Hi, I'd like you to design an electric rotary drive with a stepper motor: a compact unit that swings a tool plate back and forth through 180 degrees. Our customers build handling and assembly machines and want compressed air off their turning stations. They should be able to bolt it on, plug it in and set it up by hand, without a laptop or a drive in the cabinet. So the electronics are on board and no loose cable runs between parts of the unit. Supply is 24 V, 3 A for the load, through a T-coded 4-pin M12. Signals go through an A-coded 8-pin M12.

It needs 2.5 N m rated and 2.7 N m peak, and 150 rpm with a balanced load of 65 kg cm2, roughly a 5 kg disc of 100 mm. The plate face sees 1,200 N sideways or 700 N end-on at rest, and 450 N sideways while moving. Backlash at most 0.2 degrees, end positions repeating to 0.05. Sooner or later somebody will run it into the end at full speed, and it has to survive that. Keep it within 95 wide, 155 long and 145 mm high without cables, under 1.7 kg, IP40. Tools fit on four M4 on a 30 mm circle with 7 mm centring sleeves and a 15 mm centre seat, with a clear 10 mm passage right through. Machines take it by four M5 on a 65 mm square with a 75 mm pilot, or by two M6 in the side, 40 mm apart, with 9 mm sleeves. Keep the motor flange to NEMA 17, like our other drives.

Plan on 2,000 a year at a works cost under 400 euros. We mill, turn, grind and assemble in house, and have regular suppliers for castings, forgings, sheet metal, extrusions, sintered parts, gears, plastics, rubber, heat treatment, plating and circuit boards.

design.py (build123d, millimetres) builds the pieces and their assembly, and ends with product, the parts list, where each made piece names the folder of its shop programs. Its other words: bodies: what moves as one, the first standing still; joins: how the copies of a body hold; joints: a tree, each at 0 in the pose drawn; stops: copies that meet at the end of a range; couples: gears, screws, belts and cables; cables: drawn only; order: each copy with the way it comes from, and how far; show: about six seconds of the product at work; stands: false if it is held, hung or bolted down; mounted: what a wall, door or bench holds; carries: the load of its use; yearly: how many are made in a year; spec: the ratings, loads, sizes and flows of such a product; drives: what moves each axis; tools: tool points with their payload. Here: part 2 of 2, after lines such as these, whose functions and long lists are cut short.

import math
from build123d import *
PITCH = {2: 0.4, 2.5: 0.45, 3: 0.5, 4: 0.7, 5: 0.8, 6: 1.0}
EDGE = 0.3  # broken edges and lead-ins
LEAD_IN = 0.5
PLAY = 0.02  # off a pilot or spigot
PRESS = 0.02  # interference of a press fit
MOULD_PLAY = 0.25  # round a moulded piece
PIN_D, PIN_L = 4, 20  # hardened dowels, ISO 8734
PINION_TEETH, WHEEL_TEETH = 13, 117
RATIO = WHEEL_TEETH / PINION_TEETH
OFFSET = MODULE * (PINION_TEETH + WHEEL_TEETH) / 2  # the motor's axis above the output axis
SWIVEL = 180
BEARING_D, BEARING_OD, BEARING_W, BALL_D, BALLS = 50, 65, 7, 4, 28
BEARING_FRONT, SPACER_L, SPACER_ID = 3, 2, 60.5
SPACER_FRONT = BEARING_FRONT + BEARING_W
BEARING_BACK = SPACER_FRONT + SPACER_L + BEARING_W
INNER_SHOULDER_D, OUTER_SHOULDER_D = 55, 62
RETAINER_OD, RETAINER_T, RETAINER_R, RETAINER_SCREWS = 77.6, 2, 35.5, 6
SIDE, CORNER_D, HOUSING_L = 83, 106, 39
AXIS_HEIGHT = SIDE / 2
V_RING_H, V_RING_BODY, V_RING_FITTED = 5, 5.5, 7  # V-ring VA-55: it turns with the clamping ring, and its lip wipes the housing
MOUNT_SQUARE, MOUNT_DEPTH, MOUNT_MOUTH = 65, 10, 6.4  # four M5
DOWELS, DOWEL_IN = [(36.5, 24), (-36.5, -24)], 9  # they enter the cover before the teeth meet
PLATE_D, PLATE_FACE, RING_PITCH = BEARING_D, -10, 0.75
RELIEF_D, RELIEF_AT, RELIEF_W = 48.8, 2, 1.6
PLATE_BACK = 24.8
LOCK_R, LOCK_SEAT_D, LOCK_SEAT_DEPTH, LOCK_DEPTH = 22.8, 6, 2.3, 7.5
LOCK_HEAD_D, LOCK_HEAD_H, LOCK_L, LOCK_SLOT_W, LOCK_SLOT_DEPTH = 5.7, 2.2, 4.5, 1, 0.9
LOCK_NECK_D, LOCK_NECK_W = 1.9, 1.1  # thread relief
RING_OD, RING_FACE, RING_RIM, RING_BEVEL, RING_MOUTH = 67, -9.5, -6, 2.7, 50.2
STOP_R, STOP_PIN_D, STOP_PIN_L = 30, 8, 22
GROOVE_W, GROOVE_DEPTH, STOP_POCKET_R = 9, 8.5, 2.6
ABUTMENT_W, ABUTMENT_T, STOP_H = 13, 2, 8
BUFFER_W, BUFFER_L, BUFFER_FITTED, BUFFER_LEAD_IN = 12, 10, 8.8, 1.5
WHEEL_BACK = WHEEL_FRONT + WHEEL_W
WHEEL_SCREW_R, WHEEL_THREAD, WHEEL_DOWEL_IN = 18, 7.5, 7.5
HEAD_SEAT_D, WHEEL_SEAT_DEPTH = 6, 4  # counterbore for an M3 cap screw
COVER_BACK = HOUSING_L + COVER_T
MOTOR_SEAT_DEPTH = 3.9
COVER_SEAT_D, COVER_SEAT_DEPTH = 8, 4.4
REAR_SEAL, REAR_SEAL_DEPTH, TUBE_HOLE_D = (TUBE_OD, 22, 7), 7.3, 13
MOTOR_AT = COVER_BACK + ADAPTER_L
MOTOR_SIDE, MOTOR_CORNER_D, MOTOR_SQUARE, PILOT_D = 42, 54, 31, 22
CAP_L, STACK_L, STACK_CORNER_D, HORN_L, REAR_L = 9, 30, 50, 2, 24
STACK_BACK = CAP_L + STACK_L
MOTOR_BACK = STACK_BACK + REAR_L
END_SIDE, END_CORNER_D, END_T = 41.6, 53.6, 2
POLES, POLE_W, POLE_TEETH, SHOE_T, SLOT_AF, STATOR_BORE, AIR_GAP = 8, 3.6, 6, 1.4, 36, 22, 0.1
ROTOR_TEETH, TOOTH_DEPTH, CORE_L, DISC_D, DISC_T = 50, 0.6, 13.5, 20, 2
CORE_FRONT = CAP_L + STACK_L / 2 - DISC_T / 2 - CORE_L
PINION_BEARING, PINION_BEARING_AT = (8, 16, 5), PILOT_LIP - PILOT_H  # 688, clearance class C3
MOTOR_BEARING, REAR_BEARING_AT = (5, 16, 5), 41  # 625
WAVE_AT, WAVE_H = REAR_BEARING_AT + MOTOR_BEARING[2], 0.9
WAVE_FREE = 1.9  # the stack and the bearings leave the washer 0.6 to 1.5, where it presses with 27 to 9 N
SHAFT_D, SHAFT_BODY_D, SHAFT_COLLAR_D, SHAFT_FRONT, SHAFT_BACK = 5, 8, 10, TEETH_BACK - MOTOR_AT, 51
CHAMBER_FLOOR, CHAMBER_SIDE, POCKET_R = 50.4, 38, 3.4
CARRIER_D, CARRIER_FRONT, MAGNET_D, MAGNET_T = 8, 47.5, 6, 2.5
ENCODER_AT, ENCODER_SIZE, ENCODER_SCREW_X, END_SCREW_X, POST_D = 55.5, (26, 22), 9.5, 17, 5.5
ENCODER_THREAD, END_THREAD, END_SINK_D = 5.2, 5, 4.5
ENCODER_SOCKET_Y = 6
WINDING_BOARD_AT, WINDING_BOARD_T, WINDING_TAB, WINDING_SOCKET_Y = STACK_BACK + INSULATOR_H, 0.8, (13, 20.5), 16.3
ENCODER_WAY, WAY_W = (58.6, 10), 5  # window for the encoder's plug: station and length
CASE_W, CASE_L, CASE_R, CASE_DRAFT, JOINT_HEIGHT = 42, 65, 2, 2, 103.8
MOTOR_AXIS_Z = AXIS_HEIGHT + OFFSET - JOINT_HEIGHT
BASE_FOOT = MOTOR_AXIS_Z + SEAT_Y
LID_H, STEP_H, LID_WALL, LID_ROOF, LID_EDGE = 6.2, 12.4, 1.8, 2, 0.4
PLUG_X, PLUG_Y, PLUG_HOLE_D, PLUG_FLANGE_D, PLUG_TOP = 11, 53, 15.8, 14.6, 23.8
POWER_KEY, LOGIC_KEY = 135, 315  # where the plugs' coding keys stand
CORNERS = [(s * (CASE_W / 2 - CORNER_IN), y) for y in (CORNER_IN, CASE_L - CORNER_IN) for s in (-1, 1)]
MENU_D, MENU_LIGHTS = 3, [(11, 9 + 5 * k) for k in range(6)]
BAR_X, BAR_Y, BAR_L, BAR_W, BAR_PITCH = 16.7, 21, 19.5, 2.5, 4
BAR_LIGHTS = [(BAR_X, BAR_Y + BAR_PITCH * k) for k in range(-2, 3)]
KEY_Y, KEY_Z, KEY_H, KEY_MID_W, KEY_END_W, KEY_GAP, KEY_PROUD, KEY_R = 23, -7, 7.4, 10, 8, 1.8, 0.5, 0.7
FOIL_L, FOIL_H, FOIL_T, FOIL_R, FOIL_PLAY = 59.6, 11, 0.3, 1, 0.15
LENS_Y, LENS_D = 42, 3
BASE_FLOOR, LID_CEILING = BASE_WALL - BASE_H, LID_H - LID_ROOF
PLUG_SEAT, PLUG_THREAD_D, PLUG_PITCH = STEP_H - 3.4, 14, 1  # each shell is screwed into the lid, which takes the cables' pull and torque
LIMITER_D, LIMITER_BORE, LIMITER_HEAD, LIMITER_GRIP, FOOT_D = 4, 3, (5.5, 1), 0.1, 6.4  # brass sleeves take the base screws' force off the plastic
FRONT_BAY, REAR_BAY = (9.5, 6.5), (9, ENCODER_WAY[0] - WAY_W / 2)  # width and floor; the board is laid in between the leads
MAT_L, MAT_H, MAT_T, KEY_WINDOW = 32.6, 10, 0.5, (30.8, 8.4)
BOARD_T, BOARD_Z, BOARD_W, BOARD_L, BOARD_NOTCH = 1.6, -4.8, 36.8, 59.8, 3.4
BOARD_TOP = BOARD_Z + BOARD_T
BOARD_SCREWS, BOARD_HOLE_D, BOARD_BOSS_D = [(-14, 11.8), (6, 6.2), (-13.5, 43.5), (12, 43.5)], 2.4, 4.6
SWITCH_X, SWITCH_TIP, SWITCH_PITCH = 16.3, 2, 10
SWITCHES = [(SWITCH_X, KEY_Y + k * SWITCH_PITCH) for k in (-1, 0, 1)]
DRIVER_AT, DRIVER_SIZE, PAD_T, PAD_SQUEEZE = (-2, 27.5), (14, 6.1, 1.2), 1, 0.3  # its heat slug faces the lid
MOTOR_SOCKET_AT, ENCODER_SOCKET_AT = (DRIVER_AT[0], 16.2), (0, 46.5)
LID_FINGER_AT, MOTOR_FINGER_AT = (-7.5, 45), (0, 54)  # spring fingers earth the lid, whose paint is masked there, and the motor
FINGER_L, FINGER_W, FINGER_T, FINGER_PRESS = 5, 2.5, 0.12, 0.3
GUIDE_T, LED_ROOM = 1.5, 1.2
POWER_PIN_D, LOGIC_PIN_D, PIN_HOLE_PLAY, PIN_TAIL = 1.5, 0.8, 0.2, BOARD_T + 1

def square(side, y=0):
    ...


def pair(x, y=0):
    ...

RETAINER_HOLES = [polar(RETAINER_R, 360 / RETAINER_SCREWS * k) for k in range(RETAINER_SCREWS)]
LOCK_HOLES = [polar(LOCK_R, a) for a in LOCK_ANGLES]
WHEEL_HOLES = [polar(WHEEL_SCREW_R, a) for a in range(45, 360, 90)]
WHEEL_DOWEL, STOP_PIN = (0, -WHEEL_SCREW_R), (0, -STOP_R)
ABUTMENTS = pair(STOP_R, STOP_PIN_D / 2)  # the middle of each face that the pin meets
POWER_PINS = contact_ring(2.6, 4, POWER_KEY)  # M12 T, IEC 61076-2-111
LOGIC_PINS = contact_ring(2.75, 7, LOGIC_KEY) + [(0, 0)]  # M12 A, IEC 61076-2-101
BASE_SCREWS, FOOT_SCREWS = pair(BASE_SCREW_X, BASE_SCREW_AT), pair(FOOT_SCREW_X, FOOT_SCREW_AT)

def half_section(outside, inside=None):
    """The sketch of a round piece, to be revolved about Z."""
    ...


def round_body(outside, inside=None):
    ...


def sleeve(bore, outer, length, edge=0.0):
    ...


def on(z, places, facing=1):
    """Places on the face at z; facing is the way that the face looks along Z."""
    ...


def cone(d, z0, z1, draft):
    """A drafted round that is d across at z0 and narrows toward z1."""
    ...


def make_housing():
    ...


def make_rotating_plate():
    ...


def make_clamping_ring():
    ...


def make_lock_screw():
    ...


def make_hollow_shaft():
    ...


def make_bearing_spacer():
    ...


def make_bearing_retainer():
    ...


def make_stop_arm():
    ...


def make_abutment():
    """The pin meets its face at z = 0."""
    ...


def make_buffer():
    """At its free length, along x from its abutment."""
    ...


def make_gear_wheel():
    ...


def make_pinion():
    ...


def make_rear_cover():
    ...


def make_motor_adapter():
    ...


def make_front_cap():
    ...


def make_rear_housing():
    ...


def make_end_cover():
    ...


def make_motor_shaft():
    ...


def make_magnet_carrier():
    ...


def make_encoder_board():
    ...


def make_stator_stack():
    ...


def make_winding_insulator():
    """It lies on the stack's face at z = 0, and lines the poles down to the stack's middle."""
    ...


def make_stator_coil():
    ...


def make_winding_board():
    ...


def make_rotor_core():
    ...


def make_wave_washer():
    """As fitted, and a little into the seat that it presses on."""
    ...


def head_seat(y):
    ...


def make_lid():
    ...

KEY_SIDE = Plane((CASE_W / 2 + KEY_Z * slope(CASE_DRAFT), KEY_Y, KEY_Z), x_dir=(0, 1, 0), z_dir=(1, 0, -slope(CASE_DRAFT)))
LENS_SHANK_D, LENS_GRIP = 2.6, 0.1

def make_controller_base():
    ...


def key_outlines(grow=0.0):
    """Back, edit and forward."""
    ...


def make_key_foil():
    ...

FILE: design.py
def make_key_mat():
    """Three keys on a web whose outer face is z = 0."""
    reach = KEY_SIDE.origin.X - FOIL_T - SWITCH_X - SWITCH_TIP - MOULD_PLAY
    with BuildPart() as mat:
        extrude(key_outlines(), FOIL_T + KEY_PROUD)
        fillet(mat.edges().group_by(Axis.Z)[-1], KEY_PROUD)
        with BuildSketch():
            RectangleRounded(MAT_L, MAT_H, FOIL_R)
        extrude(amount=-MAT_T)
        with Locations(*[(y - KEY_Y, 0.3) for _, y in SWITCHES]):  # plungers
            add(cone(3, -MAT_T, -reach, 5))
    return mat.part


def make_light_guide():
    left, right = MENU_LIGHTS[0][0] - MENU_D / 2 - 1, BAR_X + BAR_W / 2 + 0.6
    front, back = MENU_LIGHTS[0][1] - MENU_D / 2 - 1, MENU_LIGHTS[-1][1] + MENU_D / 2 + 1
    with BuildPart() as guide:
        with BuildSketch(Plane.XY.offset(LID_CEILING)):  # plate and pipes
            with Locations(((left + right) / 2, (front + back) / 2)):
                RectangleRounded(right - left, back - front, 1.5)
        extrude(amount=-GUIDE_T, taper=1)
        with Locations(*MENU_LIGHTS, *BAR_LIGHTS):
            add(cone(2, LID_CEILING - GUIDE_T, BOARD_TOP + LED_ROOM, 1.5))
        with BuildSketch(Plane.XY.offset(LID_CEILING)):
            with Locations(*MENU_LIGHTS):
                Circle((MENU_D - MOULD_PLAY) / 2)
            with Locations((BAR_X, BAR_Y)):
                SlotOverall(BAR_L - MOULD_PLAY, BAR_W - MOULD_PLAY, rotation=90)
        extrude(amount=LID_ROOF, taper=1)
        with Locations(*[(x, y + BAR_PITCH / 2, LID_H) for x, y in BAR_LIGHTS[:-1]]):  # notches part the bar's segments
            Box(2 * BAR_W, 0.5, 0.5, rotation=(45, 0, 0), mode=Mode.SUBTRACT)
    return guide.part


def board_outline():
    """Corners notched for the bosses, a bay at the front for the phases' leads and one at the rear for the encoder's."""
    front, back = (CASE_L - BOARD_L) / 2, (CASE_L + BOARD_L) / 2
    with BuildSketch() as outline:
        with Locations((0, CASE_L / 2)):
            Rectangle(BOARD_W, BOARD_L)
        with Locations(*pair(BOARD_W / 2, front), *pair(BOARD_W / 2, back)):
            Rectangle(2 * BOARD_NOTCH, 2 * BOARD_NOTCH, mode=Mode.SUBTRACT)
        for place, (wide, floor) in (((MOTOR_SOCKET_AT[0], front), FRONT_BAY), ((ENCODER_SOCKET_AT[0], back), REAR_BAY)):
            with Locations(place):
                Rectangle(wide, 2 * abs(floor - place[1]), mode=Mode.SUBTRACT)
        fillet(outline.vertices(), 1)
    return outline.sketch


def make_main_board():
    with BuildPart() as board:
        extrude(board_outline(), BOARD_T)
        with Locations(*BOARD_SCREWS):
            Hole(BOARD_HOLE_D / 2)
        for s, pins, d in ((-1, POWER_PINS, POWER_PIN_D), (1, LOGIC_PINS, LOGIC_PIN_D)):
            with Locations(*[(s * PLUG_X + x, PLUG_Y + y) for x, y in pins]):
                Hole((d + PIN_HOLE_PLAY) / 2)
    return board.part


def block(wide, deep, high):
    with BuildPart() as body:
        Box(wide, deep, high, align=(Align.CENTER, Align.CENTER, Align.MIN))
    return body.part


def make_thermal_pad():
    with BuildPart() as pad:
        with BuildSketch():
            RectangleRounded(DRIVER_SIZE[0], DRIVER_SIZE[1], 0.5)
        extrude(amount=PAD_T)
    return pad.part


# ======== Bought parts

# M12 plugs in two parts: the shell belongs to the lid, and slides over the insert that is soldered to the board
SHELL_BORE, PLUG_WELL_D, PLUG_WELL, SHELL_LIP, INSERT_PLAY = 9.3, 8.3, 9.5, 0.6, 0.2
O_RING, O_RING_AT, O_RING_GROOVE = (13, 1.5), (PLUG_SEAT + STEP_H) / 2, (13.4, 2)  # bore and cord; floor and width


def make_plug_shell():
    """M12 x 1 male shell with an M14 x 1 stem, and a groove for the lid's O-ring in its flange."""
    stem, collar, floor = PLUG_THREAD_D / 2, PLUG_HOLE_D / 2 - 0.1, O_RING_GROOVE[0] / 2
    low, high = (O_RING_AT + s * O_RING_GROOVE[1] / 2 for s in (-1, 1))
    thread = [p for k in range(9) for p in ((5.45, STEP_H + 1 + k), (6, STEP_H + 1.4 + k), (6, STEP_H + 1.6 + k))]
    outside = [(stem, LID_CEILING, LEAD_IN), (stem, PLUG_SEAT), (collar, PLUG_SEAT), (collar, low), (floor, low), (floor, high), (PLUG_FLANGE_D / 2, high),
               (PLUG_FLANGE_D / 2, STEP_H, 0.2), (5.45, STEP_H), *thread, (5.35, STEP_H + 10), (5.35, PLUG_TOP, EDGE)]
    lip = PLUG_TOP - SHELL_LIP
    return round_body(outside, [(SHELL_BORE / 2, LID_CEILING, 1), (SHELL_BORE / 2, lip), (PLUG_WELL_D / 2, lip), (PLUG_WELL_D / 2, PLUG_TOP)])


def plug_insert(pins, pin_d, key, key_w):
    top = PLUG_TOP - SHELL_LIP - 2 * INSERT_PLAY
    with BuildPart() as insert:
        revolve(half_section([((SHELL_BORE - INSERT_PLAY) / 2, BOARD_TOP), ((SHELL_BORE - INSERT_PLAY) / 2, top, INSERT_PLAY)]), Axis.Z)
        with BuildSketch(Plane.XY.offset(PLUG_TOP)):
            Circle(PLUG_WELL_D / 2)
            with PolarLocations(PLUG_WELL_D / 2, 1, key):  # coding key
                Rectangle(1.6, key_w, mode=Mode.SUBTRACT)
        extrude(amount=-PLUG_WELL, mode=Mode.SUBTRACT)
        with Locations(*pins):
            Hole(pin_d / 2)
    return insert.part


def plug_pin(d):
    return round_body([(d / 2, BOARD_TOP - PIN_TAIL), (d / 2, PLUG_TOP - 2.2, 0.3 * d)])


def make_limiter():
    """Knurled sleeve with a head, which lies on z = 0."""
    (head_d, head_h), low = LIMITER_HEAD, BASE_FOOT - BASE_FLOOR
    return round_body([(LIMITER_D / 2, low, 0.2), (LIMITER_D / 2, 0), (head_d / 2, 0), (head_d / 2, head_h)], [(LIMITER_BORE / 2, low), (LIMITER_BORE / 2, head_h)])


def spring_finger(gap):
    """A Z of strip, soldered by its foot on z = 0; its tip is drawn a little into the face that it presses on."""
    x, top = FINGER_L / 2 - FINGER_T / 2, gap + FINGER_PRESS - FINGER_T / 2
    with BuildPart() as finger:
        with BuildSketch(Plane.XZ):
            with BuildLine():
                FilletPolyline((x, FINGER_T / 2), (-x, FINGER_T / 2), (-x, 0.25 * top), (x, 0.6 * top), (x, top - 0.6), (0, top), (-x / 2, top - 0.6), radius=0.5)
            trace(line_width=FINGER_T)
        extrude(amount=FINGER_W / 2, both=True)
    return finger.part


def make_v_ring():
    """As fitted, with its back on z = 0. It is drawn a little into the hub that stretches it, and into the face that it wipes."""
    stretch = 0.6
    section = [(-stretch, 0), (V_RING_H, 0), (V_RING_H, 3.3), (1.2, 4.7), (V_RING_H, 6.3), (V_RING_H - 0.3, V_RING_FITTED + 0.1), (-stretch, V_RING_BODY)]
    with BuildPart() as ring:
        with BuildSketch(Plane.XZ):
            Polygon(*[(INNER_SHOULDER_D / 2 + r, z) for r, z in section], align=None)
        revolve(axis=Axis.Z)
    return ring.part


def make_o_ring():
    with BuildPart() as ring:
        Torus(sum(O_RING) / 2, O_RING[1] / 2)
    return ring.part


def make_lens():
    """Press-in light pipe; its head lies on z = 0."""
    with BuildPart() as lens:
        revolve(half_section([((LENS_SHANK_D + LENS_GRIP) / 2, -1.9, EDGE), ((LENS_SHANK_D + LENS_GRIP) / 2, 0), (LENS_D / 2, 0), (LENS_D / 2, 0.5)]), Axis.Z)
        fillet(lens.edges().group_by(Axis.Z)[-1], 0.4)
    return lens.part


def make_key_switch():
    """Side-push switch on z = 0, its button toward +x."""
    with BuildPart() as switch:
        add(block(2.6, 4.5, 3.3))
        with Locations((0, 0, 1.7)):
            Box(SWITCH_TIP, 2, 1.2, align=(Align.MIN, Align.CENTER, Align.CENTER))
    return switch.part


MOTOR_SOCKET, ENCODER_SOCKET = (12, 7.6, 2), (8, 4.3, 2.9)  # Pico-Lock 2.0 with four ways, JST SH with six
SOCKET_WALL, SOCKET_SHIFT, PLUG_GRIP = 0.4, 0.4, 1.5


def lead_plug_body(size, tight=0.0):
    """The part of a lead's plug that enters its socket from +y; a rib on one side keys it."""
    wide, deep, high = size
    with BuildPart() as plug:
        with Locations((0, SOCKET_SHIFT + 0.5, high / 2)):
            Box(wide - 4 * SOCKET_WALL + tight, deep - 1, high - 2 * SOCKET_WALL + tight)
            with Locations((wide / 2 - 2 * SOCKET_WALL, 0, 0)):
                Box(2 * SOCKET_WALL, deep - 1, SOCKET_WALL)
    return plug.part


def lead_socket(size):
    with BuildPart() as socket:
        with Locations((0, SOCKET_SHIFT)):
            add(block(*size))
        add(lead_plug_body(size), mode=Mode.SUBTRACT)
    return socket.part


def lead_plug(size):
    wide, deep, high = size
    with BuildPart() as plug:
        add(lead_plug_body(size, 2 * PRESS))
        with Locations((0, SOCKET_SHIFT + (deep + PLUG_GRIP) / 2, high / 2)):
            Box(wide - 3 * SOCKET_WALL, PLUG_GRIP, high - SOCKET_WALL)
    return plug.part


BALL_CIRCLE = (BEARING_D + BEARING_OD) / 2


def bearing_ring(bore, outer, relief=0.0):
    """A ring with the balls' groove; relief takes off the outer ring's upper shoulder."""
    with BuildPart() as ring:
        add(sleeve(bore, outer, BEARING_W, EDGE))
        with Locations((0, 0, BEARING_W / 2)):
            Torus(BALL_CIRCLE / 2, 0.51 * BALL_D, mode=Mode.SUBTRACT)
            if relief:
                add(sleeve(0, relief, BEARING_W), mode=Mode.SUBTRACT)
    return ring.part


def make_bearing_balls():
    with BuildPart() as balls:
        with Locations((0, 0, BEARING_W / 2 - 0.2 * BALL_D)):
            add(sleeve(BALL_CIRCLE - 1.4, BALL_CIRCLE + 1.4, 0.8 * BALL_D))
        with Locations((0, 0, BEARING_W / 2)):
            with PolarLocations(BALL_CIRCLE / 2, BALLS):
                Sphere(BALL_D / 2)
    return balls.part


def small_bearing(size, land):
    """Outer ring with its shields, and inner ring, which is land across."""
    bore, outer, wide = size
    shield, gap = outer / 2 - 1.5, land / 2 + 0.35
    with BuildPart() as outer_ring:
        revolve(half_section([(outer / 2, 0, EDGE), (outer / 2, wide, EDGE)], [(shield, 0), (shield, EDGE), (gap, EDGE), (gap, wide - EDGE), (shield, wide - EDGE), (shield, wide)]), Axis.Z)
        with Locations((0, 0, wide / 2)):
            Torus(gap + 0.2, 1)
    with BuildPart() as inner_ring:
        revolve(half_section([(land / 2, 0), (land / 2, wide)], [(bore / 2, 0, EDGE), (bore / 2, wide, EDGE)]), Axis.Z)
        with Locations((0, 0, wide / 2)):
            Torus(gap + 0.2, 1 + PLAY, mode=Mode.SUBTRACT)
    return outer_ring.part, inner_ring.part


def shaft_seal(d, outer, wide):
    """Lip seal with its garter spring; the air side lies on z = 0."""
    r, h = d / 2, (outer - d) / 2
    case = [(0.93, 0), (1, 0.1), (1, 0.9), (0.93, 1), (0.76, 1), (0.72, 0.95), (0.72, 0.28)]
    lip = [(0.3, 0.28), (0.25, 0.42), (0.3, 0.56), (0.3, 0.76), (0.36, 0.8), (0.36, 0.88), (0.3, 0.95), (0.23, 0.95), (0, 0.72), (0.205, 0.28), (0.22, 0)]
    with BuildPart() as seal:
        with BuildSketch(Plane.XZ):
            Polygon(*[(r + a * h, b * wide) for a, b in case], *[(r + a * wide, b * wide) for a, b in lip], align=None)
            with Locations((r + 0.34 * wide, 0.66 * wide)):
                Circle(0.07 * wide)
        revolve(axis=Axis.Z)
    return seal.part


def socket_screw(outline, key, top, depth):
    with BuildPart() as screw:
        revolve(half_section(outline), Axis.Z)
        with BuildSketch(Plane.XY.offset(top)):
            RegularPolygon(key / 2, 6, major_radius=False)
        extrude(amount=-depth, mode=Mode.SUBTRACT)
    return screw.part


def cap_screw(d, length):
    head, key = {2: (3.8, 1.5), 2.5: (4.5, 2), 3: (5.5, 2.5), 4: (7, 3)}[d]
    return socket_screw([(d / 2, -length, 0.12 * d), (d / 2, 0), (head / 2, 0), (head / 2, d, 0.09 * d)], key, d, 0.55 * d)


def make_end_screw():
    return socket_screw([(1, -6, 0.2), (1, 1 - END_SINK_D / 2), (END_SINK_D / 2, 0)], 1.3, 0, 0.85)


def make_board_screw():
    with BuildPart() as screw:
        revolve(half_section([(0.2, -6.5), (1.1, -4.7), (1.1, 0), (2.1, 0), (2.1, 1.05), (1.4, 1.8)]), Axis.Z)
        with Locations((0, 0, 1.8)):
            Box(2.2, 0.5, 2, mode=Mode.SUBTRACT)
            Box(0.5, 2.2, 2, mode=Mode.SUBTRACT)
    return screw.part


def lid_screw(length):
    """Thread-forming screw for plastics, with a T8 hexalobular socket."""
    with BuildPart() as screw:
        revolve(half_section([(1.25, -length, 0.4), (1.25, 0), (2.2, 0), (2.2, 2)]), Axis.Z)
        fillet(screw.edges().group_by(Axis.Z)[-1], 0.5)
        with BuildSketch(Plane.XY.offset(2)):
            Circle(1.2)
            with PolarLocations(1.3, 6):
                Circle(0.45, mode=Mode.SUBTRACT)
        extrude(amount=-1.1, mode=Mode.SUBTRACT)
    return screw.part


# ======== Assembly

GEARBOX = Plane((0, 0, AXIS_HEIGHT), x_dir=(-1, 0, 0), z_dir=(0, 1, 0)).location
MOTOR = GEARBOX * Pos(0, OFFSET, MOTOR_AT)
IN_MESH = Rot(0, 0, -90 - (0.5 - WHEEL_TEETH / 4 % 1) * 360 / PINION_TEETH)  # a tooth of the pinion stands in a gap of the wheel
PINION = GEARBOX * Pos(0, OFFSET) * IN_MESH
ROTOR = MOTOR * IN_MESH
CONTROLLER = Pos(0, MOTOR_AT, JOINT_HEIGHT)
KEYS = CONTROLLER * KEY_SIDE.location * Pos(0, 0, -FOIL_T)
ON_BOARD = CONTROLLER * Pos(0, 0, BOARD_TOP)
POWER_PLUG, LOGIC_PLUG = (CONTROLLER * Pos(x, y) for x, y in pair(PLUG_X, PLUG_Y))
OUTPUT_BEARINGS = [GEARBOX * p for p in on(SPACER_FRONT, [(0, 0)], -1) + on(SPACER_FRONT + SPACER_L, [(0, 0)])]
STOPS = [GEARBOX * Pos(x, y, HOUSING_L + GROOVE_DEPTH - STOP_H / 2) * Rot(-90, 0, 0) for x, y in ABUTMENTS]
ENCODER_SOCKETS = [MOTOR * Pos(0, ENCODER_SOCKET_Y, ENCODER_AT + BOARD_T), ON_BOARD * Pos(*ENCODER_SOCKET_AT)]
MOTOR_SOCKETS = [MOTOR * Pos(0, WINDING_SOCKET_Y, WINDING_BOARD_AT + WINDING_BOARD_T), ON_BOARD * Pos(*MOTOR_SOCKET_AT) * Rot(0, 0, 180)]

if __name__ == "__main__":
    pin, m3x8 = sleeve(0, PIN_D, PIN_L, 0.4), cap_screw(3, 8)
    outer_ring, inner_ring = bearing_ring(BALL_CIRCLE + 2.4, BEARING_OD, BALL_CIRCLE + 3.8), bearing_ring(BEARING_D, BALL_CIRCLE - 2.4)
    balls, insulator, coil, core = make_bearing_balls(), make_winding_insulator(), make_stator_coil(), make_rotor_core()
    motor_outer, motor_inner = small_bearing(MOTOR_BEARING, 8.5)
    pinion_outer, pinion_inner = small_bearing(PINION_BEARING, 10.6)
    shell, abutment, buffer = make_plug_shell(), make_abutment(), make_buffer()
    assembly = Compound(children=[
        GEARBOX * make_housing(),  # Housing-1
        *[GEARBOX * p * pin for p in on(HOUSING_L - DOWEL_IN, DOWELS) + on(PLATE_BACK - WHEEL_DOWEL_IN, [WHEEL_DOWEL])],  # Dowel
        *[p * outer_ring for p in OUTPUT_BEARINGS],  # Output bearing outer ring
        *[p * inner_ring for p in OUTPUT_BEARINGS],  # Output bearing inner ring
        *[p * balls for p in OUTPUT_BEARINGS],  # Output bearing balls
        GEARBOX * Pos(0, 0, SPACER_FRONT) * make_bearing_spacer(),  # Bearing spacer-1
        GEARBOX * Pos(0, 0, BEARING_BACK) * make_bearing_retainer(),  # Bearing retainer-1
        *[GEARBOX * p * m3x8 for p in on(BEARING_BACK + RETAINER_T, RETAINER_HOLES)],  # Retainer screw
        GEARBOX * Pos(0, 0, RING_RIM) * make_v_ring(),  # Sealing ring-1
        GEARBOX * make_rotating_plate(),  # Rotating plate-1
        GEARBOX * make_clamping_ring(),  # Clamping ring-1
        GEARBOX * on(PLATE_FACE + LOCK_SEAT_DEPTH, LOCK_HOLES, -1)[0] * make_lock_screw(),  # Lock screw-1
        GEARBOX * make_hollow_shaft(),  # Hollow shaft-1
        GEARBOX * Pos(0, 0, PLATE_BACK) * make_stop_arm(),  # Stop arm-1
        GEARBOX * Pos(*STOP_PIN, PLATE_BACK) * sleeve(0, STOP_PIN_D, STOP_PIN_L, LEAD_IN),  # Stop pin-1
        GEARBOX * make_gear_wheel(),  # Gear wheel-1
        *[GEARBOX * p * cap_screw(3, 16) for p in on(WHEEL_BACK - WHEEL_SEAT_DEPTH, WHEEL_HOLES)],  # Wheel screw
        GEARBOX * make_rear_cover(),  # Rear cover-1
        *[p * abutment for p in STOPS],  # Abutment
        *[p * Pos(BUFFER_W / 2, 0, ABUTMENT_T) * Rot(0, -90, 0) * buffer for p in STOPS],  # Buffer
        GEARBOX * on(COVER_BACK - REAR_SEAL_DEPTH + REAR_SEAL[2], [(0, 0)], -1)[0] * shaft_seal(*REAR_SEAL),  # Rear seal-1
        *[GEARBOX * p * cap_screw(4, 16) for p in on(COVER_BACK - COVER_SEAT_DEPTH, square(MOUNT_SQUARE))],  # Cover screw
        *[GEARBOX * p * cap_screw(3, 25) for p in on(HOUSING_L + MOTOR_SEAT_DEPTH, square(MOTOR_SQUARE, OFFSET), -1)],  # Motor screw
        PINION * make_pinion(),  # Pinion-1
        MOTOR * make_motor_adapter(),  # Motor adapter-1
        MOTOR * make_front_cap(),  # Front cap-1
        MOTOR * Pos(0, 0, CAP_L) * make_stator_stack(),  # Stator stack-1
        *[MOTOR * p * insulator for p in on(CAP_L, [(0, 0)], -1) + on(STACK_BACK, [(0, 0)])],  # Winding insulator
        *[MOTOR * Pos(0, 0, CAP_L + STACK_L / 2) * Rot(0, 0, 360 / POLES * k) * coil for k in range(POLES)],  # Stator coil
        MOTOR * Pos(0, 0, WINDING_BOARD_AT) * make_winding_board(),  # Winding board-1
        ROTOR * make_motor_shaft(),  # Motor shaft-1
        *[ROTOR * Pos(0, 0, CORE_FRONT + k * (CORE_L + DISC_T)) * Rot(0, 0, k * 180 / ROTOR_TEETH) * core for k in (0, 1)],  # Rotor core
        ROTOR * Pos(0, 0, CORE_FRONT + CORE_L) * sleeve(SHAFT_BODY_D + 0.2, DISC_D, DISC_T),  # Rotor magnet-1
        MOTOR * Pos(0, 0, PINION_BEARING_AT) * pinion_outer,  # Pinion bearing outer ring-1
        MOTOR * Pos(0, 0, PINION_BEARING_AT) * pinion_inner,  # Pinion bearing inner ring-1
        MOTOR * Pos(0, 0, REAR_BEARING_AT) * motor_outer,  # Motor bearing outer ring-1
        MOTOR * Pos(0, 0, REAR_BEARING_AT) * motor_inner,  # Motor bearing inner ring-1
        MOTOR * Pos(0, 0, WAVE_AT) * make_wave_washer(),  # Wave washer-1
        MOTOR * make_rear_housing(),  # Rear housing-1
        *[MOTOR * p * cap_screw(3, 45) for p in on(CHAMBER_FLOOR, square(MOTOR_SQUARE))],  # Tie screw
        ROTOR * make_magnet_carrier(),  # Magnet carrier-1
        ROTOR * Pos(0, 0, SHAFT_BACK) * sleeve(0, MAGNET_D, MAGNET_T, 0.15),  # Encoder magnet-1
        MOTOR * Pos(0, 0, ENCODER_AT) * make_encoder_board(),  # Encoder board-1
        MOTOR * Pos(0, 0, ENCODER_AT - 1) * block(3, 3, 1),  # Encoder chip-1
        *[MOTOR * p * cap_screw(2, 6) for p in on(ENCODER_AT + BOARD_T, pair(ENCODER_SCREW_X))],  # Encoder screw
        *[p * lead_socket(ENCODER_SOCKET) for p in ENCODER_SOCKETS],  # Encoder socket
        *[p * lead_plug(ENCODER_SOCKET) for p in ENCODER_SOCKETS],  # Encoder plug
        MOTOR * Pos(0, 0, MOTOR_BACK) * make_end_cover(),  # End cover-1
        *[MOTOR * p * make_end_screw() for p in on(MOTOR_BACK + END_T, pair(END_SCREW_X))],  # End screw
        CONTROLLER * make_controller_base(),  # Controller base-1
        *[CONTROLLER * p * make_limiter() for p in on(BASE_FLOOR, BASE_SCREWS + FOOT_SCREWS)],  # Compression limiter
        *[CONTROLLER * p * cap_screw(2.5, 10) for p in on(BASE_FLOOR + LIMITER_HEAD[1], BASE_SCREWS + FOOT_SCREWS)],  # Base screw
        CONTROLLER * Pos(0, 0, BOARD_Z) * make_main_board(),  # Main board-1
        *[ON_BOARD * Pos(x, y) * make_board_screw() for x, y in BOARD_SCREWS],  # Board screw
        ON_BOARD * Pos(*DRIVER_AT) * block(*DRIVER_SIZE),  # Stepper driver-1
        ON_BOARD * Pos(*DRIVER_AT, DRIVER_SIZE[2]) * make_thermal_pad(),  # Thermal pad-1
        *[p * lead_socket(MOTOR_SOCKET) for p in MOTOR_SOCKETS],  # Motor socket
        *[p * lead_plug(MOTOR_SOCKET) for p in MOTOR_SOCKETS],  # Motor plug
        ON_BOARD * Pos(*LID_FINGER_AT) * Rot(0, 0, 90) * spring_finger(LID_CEILING - BOARD_TOP),  # Lid earth finger-1
        CONTROLLER * Pos(*MOTOR_FINGER_AT, BOARD_Z) * Rot(180, 0, 0) * spring_finger(BOARD_Z - BASE_FOOT),  # Motor earth finger-1
        *[CONTROLLER * Pos(x, y, BOARD_Z) * Rot(180, 0, 0) * make_key_switch() for x, y in SWITCHES],  # Key switch

        POWER_PLUG * shell,  # Power plug shell-1
        POWER_PLUG * plug_insert(POWER_PINS, POWER_PIN_D, POWER_KEY, 2),  # Power plug insert-1
        *[POWER_PLUG * Pos(x, y) * plug_pin(POWER_PIN_D) for x, y in POWER_PINS],  # Power plug pin
        LOGIC_PLUG * shell,  # Logic plug shell-1
        LOGIC_PLUG * plug_insert(LOGIC_PINS, LOGIC_PIN_D, LOGIC_KEY, 1.2),  # Logic plug insert-1
        *[LOGIC_PLUG * Pos(x, y) * plug_pin(LOGIC_PIN_D) for x, y in LOGIC_PINS],  # Logic plug pin
        *[CONTROLLER * p * make_o_ring() for p in on(O_RING_AT, pair(PLUG_X, PLUG_Y))],  # Plug O-ring
        KEYS * make_key_mat(),  # Key mat-1
        KEYS * make_key_foil(),  # Key foil-1
        CONTROLLER * Pos(KEY_SIDE.origin.X - FOIL_T + 0.05, LENS_Y, KEY_Z) * Rot(0, 90, 0) * make_lens(),  # Status lens-1
        CONTROLLER * make_lid(),  # Lid-1
        CONTROLLER * make_light_guide(),  # Light guide-1
        *[CONTROLLER * Pos(x, y, head_seat(y)) * lid_screw(10) for x, y in CORNERS[:2]],  # Front lid screw
        *[CONTROLLER * Pos(x, y, head_seat(y)) * lid_screw(16) for x, y in CORNERS[2:]],  # Rear lid screw
    ])


def copies(name, count):
    return [f"{name}-{k + 1}" for k in range(count)]


def made(folder, material, finish, **more):
    return {"folder": folder, "material": material, "finish": finish, **more}


def bought(name, material, finish, grams, **more):
    return {"bought": name, "material": material, "finish": finish, "grams": grams, **more}


def thread(male, d, pitch, start, end):
    return {"male": male, "d": d, "pitch": pitch, "from": list(start), "to": list(end)}


def lead(d, colour, *points):
    """A lead through places in the controller's coordinates, each with the way that it runs there."""
    return {"d": d, "finish": f"{colour} plastic", "through": [["frame", [x, MOTOR_AT + y, JOINT_HEIGHT + z], way] for (x, y, z), way in points]}


def grip_end(size):
    """How far from its socket's middle the leads leave a plug."""
    return SOCKET_SHIFT + size[1] / 2 + PLUG_GRIP


def phase_lead(x, colour):
    """Up through the hatch, forward under the board, and in a loop through its front bay."""
    d, bend, level = 1.3, 3.95, BOARD_TOP + MOTOR_SOCKET[2] / 2
    rise, under, (board_x, board_y) = WINDING_BOARD_AT + WINDING_BOARD_T + MOTOR_SOCKET[2] / 2, level - 2 * bend, MOTOR_SOCKET_AT
    loop = FRONT_BAY[1] + 0.7
    return lead(d, colour, ((x, rise, MOTOR_AXIS_Z + WINDING_SOCKET_Y + grip_end(MOTOR_SOCKET)), UP), ((x, rise - bend, under), FRONT), ((board_x + x, loop, under), FRONT),
                ((board_x + x, loop - bend, under + bend), UP), ((board_x + x, loop, level), REAR), ((board_x + x, board_y - grip_end(MOTOR_SOCKET), level), REAR))


def encoder_lead(x, colour):
    """Up through the hatch and the board's rear bay, with a bow of slack over the board."""
    d, bend, y, level, bow = 0.6, 2.2, ENCODER_WAY[0], BOARD_TOP + ENCODER_SOCKET[2] / 2, 1
    return lead(d, colour, ((x, y, MOTOR_AXIS_Z + ENCODER_SOCKET_Y + grip_end(ENCODER_SOCKET)), UP), ((x, y, bow - bend), UP),
                ((x, y - bend, bow), FRONT), ((x, ENCODER_SOCKET_AT[1] + grip_end(ENCODER_SOCKET), level), FRONT))


def put(names, way=None, travel=0):
    step = {"put": [names] if isinstance(names, str) else names}
    return step | {"from": way, "travel": travel} if way else step


def output_bearing(k):
    return [f"Output bearing {part}-{k}" for part in ("outer ring", "inner ring", "balls")]


def rings(name):
    return [f"{name} bearing outer ring-1", f"{name} bearing inner ring-1"]


def plug_parts(name, pins):
    return [f"{name} plug insert-1", *copies(f"{name} plug pin", len(pins))]


FRONT, REAR, UP, DOWN, RIGHT = [0, -1, 0], [0, 1, 0], [0, 0, 1], [0, 0, -1], [1, 0, 0]
ANODISED, SILVER = "anodised aluminium", "#cfd1d2 paint"
OUTPUT_BEARING = "thin section angular contact ball bearing 71810, 50 x 65 x 7, 7 kN"
PINION_BEARING_TYPE = "deep groove ball bearing 688 ZZ C3, 8 x 16 x 5, 1.25 kN"
STATOR = "wound stator of a hybrid stepper motor 42 x 30, two phases, 1.8 degrees, 24 V 3 A, 0.45 N m"
ROTOR_SET = "toothed rotor of a hybrid stepper motor 21.8 x 29, 50 teeth"
POWER_M12, LOGIC_M12 = "M12 contact carrier for boards, male, T-coded, 4 pins, 63 V 12 A", "M12 contact carrier for boards, male, A-coded, 8 pins, 30 V 2 A"
M12_SHELL = bought("M12 male shell for a contact carrier, front mounting, M14 x 1", "brass", "chrome", 10,
                   threads=[thread(True, PLUG_THREAD_D, PLUG_PITCH, (0, 0, PLUG_SEAT), (0, 0, LID_CEILING))])
DOWEL = bought("hardened dowel pin 4 m6 x 20, steel, ISO 8734", "hardened steel, 60 HRC", "ground steel", 1.97)
FACE_CENTRE = [0, PLATE_FACE, AXIS_HEIGHT]

product = {
    "name": "Electric swivel unit ERMS-25-180 with stepper motor and controller",
    "yearly": 2000,
    "pieces": {
        "Housing": made("housing", "aluminium 6063-T6", ANODISED),
        "Rotating plate": made("rotating_plate", "aluminium 6061-T6", ANODISED, threads=[
            thread(True, PLATE_D, RING_PITCH, (0, 0, PLATE_FACE), (0, 0, RELIEF_AT)),
            *[thread(False, 2.5, PITCH[2.5], (x, y, PLATE_FACE + LOCK_SEAT_DEPTH), (x, y, PLATE_FACE + LOCK_DEPTH)) for x, y in LOCK_HOLES]]),
        "Clamping ring": made("clamping_ring", "aluminium 6061-T6", ANODISED, threads=[thread(False, PLATE_D, RING_PITCH, (0, 0, RING_RIM), (0, 0, BEARING_FRONT))]),
        "Lock screw": made("lock_screw", "stainless steel 303", "stainless steel", threads=[thread(True, 2.5, PITCH[2.5], (0, 0, -LOCK_NECK_W), (0, 0, -LOCK_L))]),
        "Hollow shaft": made("hollow_shaft", "stainless steel 304", "stainless steel"),
        "Bearing spacer": made("bearing_spacer", "structural steel S355", "bright steel"),
        "Bearing retainer": made("bearing_retainer", "structural steel S355", "zinc steel"),
        "Stop arm": made("stop_arm", "structural steel S690QL", "ground steel"),
        "Abutment": made("abutment", "spring steel", "bright steel"),
        "Buffer": made("buffer", "rubber NBR", "black rubber"),
        "Gear wheel": made("gear_wheel", "case-hardening steel 16MnCr5", "ground steel"),
        "Pinion": made("pinion", "case-hardening steel 16MnCr5", "ground steel"),
        "Rear cover": made("rear_cover", "aluminium 6061-T6", ANODISED),
        "Motor adapter": made("motor_adapter", "aluminium 6061-T6", ANODISED),
        "Front cap": made("front_cap", "aluminium 6061-T6", "aluminium"),
        "Rear housing": made("rear_housing", "aluminium 6061-T6", "aluminium"),
        "End cover": made("end_cover", "aluminium 5052-H32", "aluminium"),
        "Motor shaft": made("motor_shaft", "stainless steel 303", "stainless steel"),
        "Magnet carrier": made("magnet_carrier", "brass C360", "brass"),
        "Encoder board": made("encoder_board", "FR4", "green plastic"),
        "Main board": made("main_board", "FR4", "green plastic"),
        "Controller base": made("controller_base", "PC-ABS V0", "#2c2d2d plastic"),
        "Lid": made("lid", "aluminium 6061-T6", SILVER, threads=[
            thread(False, PLUG_THREAD_D, PLUG_PITCH, (x, y, PLUG_SEAT), (x, y, LID_CEILING)) for x, y in pair(PLUG_X, PLUG_Y)]),
        "Light guide": made("light_guide", "PC", "#303232 plastic"),
        "Key mat": made("key_mat", "silicone", "#00a0e1 plastic"),
        "Key foil": made("key_foil", "PET", "#363737 plastic"),
        "Thermal pad": bought("self-adhesive thermal gap pad 14 x 6.1 x 1, 5 W/mK", "silicone", "grey rubber", 0.25),
        "Output bearing outer ring": bought(OUTPUT_BEARING, "bearing steel", "ground steel", 23),
        "Output bearing inner ring": bought(OUTPUT_BEARING, "bearing steel", "ground steel", 20),
        "Output bearing balls": bought(OUTPUT_BEARING, "steel balls in a brass cage", "brass", 9),
        "Pinion bearing outer ring": bought(PINION_BEARING_TYPE, "bearing steel", "ground steel", 2.8),
        "Pinion bearing inner ring": bought(PINION_BEARING_TYPE, "bearing steel", "ground steel", 1.2),
        "Motor bearing outer ring": {"bought": "BEARING 625"},
        "Motor bearing inner ring": {"bought": "BEARING 625"},
        "Sealing ring": bought("V-ring seal VA-55, for shafts of 53 to 58, nbr", "rubber NBR", "black rubber", 5),
        "Rear seal": bought("rotary shaft seal 12 x 22 x 7, type A, nbr", "rubber NBR", "black rubber", 4.1),
        "Dowel": DOWEL,
        "Stop pin": DOWEL | {"bought": "hardened dowel pin 8 m6 x 22, steel, ISO 8734", "grams": 8.7},
        "Stator stack": bought(STATOR, "electrical steel", "#2e2f2f paint", 185),
        "Winding insulator": bought(STATOR, "PA6-GF30", "white plastic", 1.5),
        "Stator coil": bought(STATOR, "copper", "copper", 4.5),
        "Winding board": bought(STATOR, "FR4", "green plastic", 0.4),
        "Rotor core": bought(ROTOR_SET, "electrical steel", "ground steel", 32),
        "Rotor magnet": bought(ROTOR_SET, "NdFeB", "nickel", 4),
        "Wave washer": bought(f"wave spring washer for bearing 625, 15.6 x 12.8 x 0.2, free height {WAVE_FREE}, 20 N at {WAVE_H}", "spring steel", "bright steel", 0.1, flexible=True),
        "Encoder magnet": bought("disc magnet 6 x 2.5, magnetised across its diameter", "NdFeB", "nickel", 0.5),
        "Encoder chip": bought("magnetic angle sensor MA600, 16 bit, 3.3 V, QFN 3 x 3", "epoxy", "black plastic", 0.03),
        "Stepper driver": bought("stepper driver chip DRV8462, 65 V 10 A, HTSSOP-44 with its heat slug on top", "epoxy", "black plastic", 0.25),
        "Key switch": bought("side-push tact switch 4.5 x 3.3, 12 V 50 mA, 2.6 N", "PA6", "black plastic", 0.1),
        "Encoder socket": bought("board socket JST SH, 6 ways, side entry, 1 A", "PA6", "white plastic", 0.15),
        "Encoder plug": bought("lead plug JST SH, 6 ways, keyed, 1 A", "PBT", "white plastic", 0.1),
        "Motor socket": bought("board socket Pico-Lock 2.0, 4 ways, side entry, 5 A", "PA6", "black plastic", 0.3),
        "Motor plug": bought("lead plug Pico-Lock 2.0, 4 ways, keyed, 5 A", "PA6", "black plastic", 0.3),
        "Power plug shell": M12_SHELL,
        "Power plug insert": bought(POWER_M12, "PA6-GF30", "black plastic", 1.4),
        "Power plug pin": bought(POWER_M12, "brass", "gold", 0.4),
        "Logic plug shell": M12_SHELL,
        "Logic plug insert": bought(LOGIC_M12, "PA6-GF30", "black plastic", 1.4),
        "Logic plug pin": bought(LOGIC_M12, "brass", "gold", 0.12),
        "Plug O-ring": {"bought": "ORING 13x1.5", "finish": "black rubber"},
        "Compression limiter": bought("headed compression limiter for M2.5, knurled, 4 x 3.8", "brass", "brass", 0.3),
        **{f"{name} earth finger": bought(f"SMD spring finger, gold plated, working height {gap:g}, 1.5 N", "phosphor bronze", "gold", 0.05, flexible=True)
           for name, gap in (("Lid", LID_CEILING - BOARD_TOP), ("Motor", BOARD_Z - BASE_FOOT))},
        "Status lens": bought("press-in light pipe 3 mm, with crush ribs", "PC", "#77797a plastic", 0.02),
        "Retainer screw": {"bought": "ISO4762 M3x8"},
        "Wheel screw": {"bought": "ISO4762 M3x16"},
        "Cover screw": {"bought": "ISO4762 M4x16"},
        "Motor screw": {"bought": "ISO4762 M3x25"},
        "Tie screw": {"bought": "ISO4762 M3x45"},
        "Encoder screw": {"bought": "ISO4762 M2x6"},
        "End screw": {"bought": "ISO10642 M2x6"},
        "Base screw": {"bought": "ISO4762 M2.5x10"},
        "Board screw": {"bought": "TAPPING 2.2x6.5"},
        **{f"{end} lid screw": bought(f"thread-forming screw for plastics 2.5 x {length}, hexalobular T8", "stainless steel", "stainless steel", 0.2 + 0.03 * length,
                                      threads=[thread(True, 2.5, -1.1, (0, 0, 0), (0, 0, -length))]) for end, length in (("Front", 10), ("Rear", 16))},
    },
    "bodies": {
        "frame": ["Housing-1"],
        "plate": ["Rotating plate-1", "Clamping ring-1", "Sealing ring-1", "Lock screw-1", "Hollow shaft-1", "Dowel-3", "Stop arm-1", "Stop pin-1", "Gear wheel-1",
                  *copies("Wheel screw", 4), *copies("Output bearing inner ring", 2), *copies("Output bearing balls", 2)],
        "rotor": ["Motor shaft-1", *copies("Rotor core", 2), "Rotor magnet-1", "Motor bearing inner ring-1", "Pinion-1",
                  "Pinion bearing inner ring-1", "Magnet carrier-1", "Encoder magnet-1"],
    },
    "joins": [
        *[[name, "Housing-1", "press"] for name in copies("Dowel", 2)],
        ["Dowel-3", "Rotating plate-1", "press"],
        ["Sealing ring-1", "Clamping ring-1", "press"],
        ["Rear seal-1", "Rear cover-1", "press"],
        ["Stop pin-1", "Stop arm-1", "press"],
        *[[f"Buffer-{k}", name, "glue"] for k in (1, 2) for name in (f"Abutment-{k}", "Rear cover-1")],
        ["Hollow shaft-1", "Rotating plate-1", "glue"],
        *[[name, "Motor shaft-1", "press"] for name in (*copies("Rotor core", 2), "Motor bearing inner ring-1", "Pinion bearing inner ring-1", "Pinion-1")],
        *[[name, "Magnet carrier-1", "glue"] for name in ("Motor shaft-1", "Encoder magnet-1")],
        ["Motor socket-1", "Winding board-1", "solder"],
        *[[name, "Encoder board-1", "solder"] for name in ("Encoder chip-1", "Encoder socket-1")],
        *[[name, "Main board-1", "solder"] for name in ("Stepper driver-1", "Motor socket-2", "Encoder socket-2", *copies("Key switch", 3), "Lid earth finger-1", "Motor earth finger-1")],
        *[[f"{name} plug-{k}", f"{name} socket-{k}", "press"] for name in ("Motor", "Encoder") for k in (1, 2)],
        *[[name, "Main board-1", "solder"] for name in (*copies("Power plug pin", len(POWER_PINS)), *copies("Logic plug pin", len(LOGIC_PINS)))],
        *[[name, "Controller base-1", "press"] for name in copies("Compression limiter", 4)],
        ["Thermal pad-1", "Stepper driver-1", "glue"],
        ["Key foil-1", "Controller base-1", "glue"],  # it shuts the key mat's web into its recess
        ["Status lens-1", "Controller base-1", "press"],
        ["Light guide-1", "Lid-1", "glue"],
    ],
    "joints": [
        {"name": "swivel", "type": "hinge", "on": "frame", "moves": "plate", "at": [0, SPACER_FRONT, AXIS_HEIGHT], "axis": REAR, "range": [-SWIVEL / 2, SWIVEL / 2]},
        {"name": "motor", "type": "hinge", "on": "frame", "moves": "rotor", "at": [0, MOTOR_AT, AXIS_HEIGHT + OFFSET], "axis": REAR},
    ],
    "stops": [{"joint": "swivel", "at": s * SWIVEL / 2, "between": ["Stop pin-1", name]} for s, name in zip((-1, 1), copies("Abutment", 2))],
    "couples": [{"follows": "motor", "drive": "swivel", "ratio": -RATIO, "between": ["Pinion-1", "Gear wheel-1"]}],
    "drives": [{"joint": "swivel", "by": ["Stator stack-1", "Rotor core-1"], "rated": 2.5, "peak": 2.7, "speed": 900, "brake": False}],  # the torques hold at low speed and fall as a stepper's do
    "tools": [{"on": "Rotating plate-1", "at": FACE_CENTRE, "payload_kg": 5}],  # a disc of 100 mm at the permitted inertia of 65 kg cm2
    # Load rail: 24 V, 3 A, from the Power plug (pins 1 and 2) through a 4 A fuse and a reverse-pole transistor to the stepper driver.
    # Its 110 uF are rated 50 V and 2.4 A of ripple, and the suppressor clamps at 45 V. From 29 V a chopper burns the braking energy in 60 ohms.
    # Logic rail: 24 V, 0.3 A, from the Logic plug (pins 1, 4 and 8) or, failing that, from the load rail; one 0.5 A fuse follows both diodes.
    # It feeds both outputs and the step-down regulator. Both inputs are of type 1 to IEC 61131-2: on from 15 V, where they draw 2.6 mA.
    # 3.3 V, 0.1 A, from that regulator: microcontroller, memory, lights, temperature sensor and encoder.
    # Motor: both phases, up to 4 A peak (2.8 A rms), from the driver's two bridges by four AWG 22 leads with a 5 A plug at each end.
    # That gives 0.42 N m, and 3.4 N m at the plate after 3 % in the mesh and 0.3 N m of drag. 2.7 N m takes 2.3 A rms and 1.7 W in the driver.
    # Encoder: supply and SPI by six AWG 30 leads with a keyed plug at each end. Keys and temperature sensor sit on the main board.
    # Functional earth: from the Power plug's pin 4 by two spring fingers to the lid with both shells, and to the motor.
    # There is no brake and no fan. The machine's stop button cuts the load rail and leaves the logic powered.
    "cables": [*[phase_lead(2 * k - 3, colour) for k, colour in enumerate(("red", "blue", "green", "yellow"))],
               *[encoder_lead(2.5 - k, colour) for k, colour in enumerate(("red", "black", "white", "yellow", "green", "blue"))]],
    "order": [
        put("Housing-1"),
        put(copies("Dowel", 2), REAR, 12),
        put(output_bearing(1), REAR, 40),
        put("Bearing spacer-1", REAR, 35),
        put(output_bearing(2), REAR, 30),
        put("Bearing retainer-1", REAR, 25),
        put(copies("Retainer screw", RETAINER_SCREWS), REAR, 30),
        {"group": "output", "steps": [put("Rotating plate-1"), put("Hollow shaft-1", REAR, 35), put("Dowel-3", REAR, 35)]},
        put("@output", REAR, 60),
        {"group": "ring", "steps": [put("Clamping ring-1"), put("Sealing ring-1", REAR, 10)]},
        put("@ring", FRONT, 15),
        put("Lock screw-1", FRONT, 10),
        {"group": "arm", "steps": [put("Stop arm-1"), put("Stop pin-1", REAR, 8)]},
        put("@arm", REAR, 30),
        put("Gear wheel-1", REAR, 35),
        put(copies("Wheel screw", 4), REAR, 35),
        {"group": "rotor set", "steps": [
            put("Motor shaft-1"), put([*copies("Rotor core", 2), "Rotor magnet-1"], REAR, 45), put(rings("Pinion"), FRONT, 8), put("Pinion-1", FRONT, 12),
            put(rings("Motor"), REAR, 12), put("Magnet carrier-1", REAR, 6), put("Encoder magnet-1", REAR, 5)]},
        {"group": "stator", "steps": [
            put(["Stator stack-1", *copies("Winding insulator", 2), *copies("Stator coil", POLES), "Winding board-1"]), put("Motor socket-1", REAR, 5)]},
        {"group": "encoder", "steps": [put("Encoder board-1"), put("Encoder chip-1", FRONT, 5), put("Encoder socket-1", REAR, 5)]},
        *[{"group": f"stop {k}", "steps": [put(f"Abutment-{k}"), put(f"Buffer-{k}", UP, 5)]} for k in (1, 2)],
        {"group": "cover", "steps": [put("Rear cover-1"), put("@stop 1", FRONT, 10), put("@stop 2", FRONT, 10), put("Rear seal-1", REAR, 10)]},
        {"group": "base", "steps": [put("Controller base-1"), put(copies("Compression limiter", 4), UP, 18)]},
        {"group": "board", "steps": [
            put("Main board-1"), put(["Stepper driver-1", "Motor socket-2", "Encoder socket-2", "Lid earth finger-1"], UP, 5),
            put([*copies("Key switch", 3), "Motor earth finger-1"], DOWN, 5), put(plug_parts("Power", POWER_PINS), UP, 10), put(plug_parts("Logic", LOGIC_PINS), UP, 10)]},
        *[{"group": f"shell {k}", "steps": [put(f"{name} plug shell-1"), put(f"Plug O-ring-{k}", UP, 16)]} for k, name in enumerate(("Power", "Logic"), 1)],
        {"group": "lid", "steps": [put("Lid-1"), put("Light guide-1", DOWN, 10), put("@shell 1", UP, 10), put("@shell 2", UP, 10)]},
        {"group": "drive", "steps": [
            put("Front cap-1"),
            put("@stator", REAR, 10),
            put("@rotor set", REAR, 85),
            put("Wave washer-1", REAR, 10),
            put("Rear housing-1", REAR, 20),
            put(copies("Tie screw", 4), REAR, 60),
            put("@encoder", REAR, 12),
            put(copies("Encoder screw", 2), REAR, 14),
            put("Motor adapter-1", FRONT, 36),
            put("@cover", FRONT, 24),
            put(copies("Motor screw", 4), FRONT, 45),
            put("@base", UP, 6),
            put(copies("Base screw", 4), UP, 24),
            put(["Motor plug-1", "Encoder plug-1"], UP, 34),
            put("End cover-1", REAR, 5),
            put(copies("End screw", 2), REAR, 8),
            put("@board", UP, 18),
            put(copies("Board screw", 4), UP, 12),
            {"put": ["Motor plug-2"], "path": [[0, -6.8, 0], [0, 0, 30]]},
            {"put": ["Encoder plug-2"], "path": [[0, 3.5, 0], [0, 0, 30]]},
            put("Key mat-1", RIGHT, 5),
            put("Key foil-1", RIGHT, 5),
            put("Status lens-1", RIGHT, 5),
            put("Thermal pad-1", UP, 5),
            put("@lid", UP, 30),
            put([*copies("Front lid screw", 2), *copies("Rear lid screw", 2)], UP, 20)]},
        put("@drive", REAR, 28),
        put(copies("Cover screw", 4), REAR, 20),
    ],
    "show": [
        {"light": True, "seconds": 0.3},
        {"move": {"swivel": -SWIVEL / 2}, "seconds": 1.2},
        {"move": {"swivel": SWIVEL / 2 - 15}, "seconds": 1},
        {"move": {"swivel": SWIVEL / 2}, "seconds": 1, "steady": True},
        {"move": {"swivel": -SWIVEL / 2}, "seconds": 1.3},
        {"move": {"swivel": 0}, "seconds": 1.2},
    ],
    "carries": [{"on": ["Rotating plate-1"], "newtons": 450}],
    "stands": False,
    "mounted": ["Housing-1"],
    "spec": {
        "size": [SIDE, MOTOR_AT + MOTOR_BACK + END_T - PLATE_FACE, JOINT_HEIGHT + PLUG_TOP], "grams": 1472, "volts": 24, "watts": 79, "ip": 40,
        "mates": [["Rotating plate-1", "PCD 30"], ["Housing-1", "holes 65"], ["Front cap-1", "NEMA 17"]],
        "loads": [{"on": "Rotating plate-1", "newtons": 1200, "way": DOWN, "at": FACE_CENTRE}, {"on": "Rotating plate-1", "newtons": 700, "way": REAR, "at": FACE_CENTRE},
                  {"joint": "swivel", "newton_metres": 2.7}],
    },
}
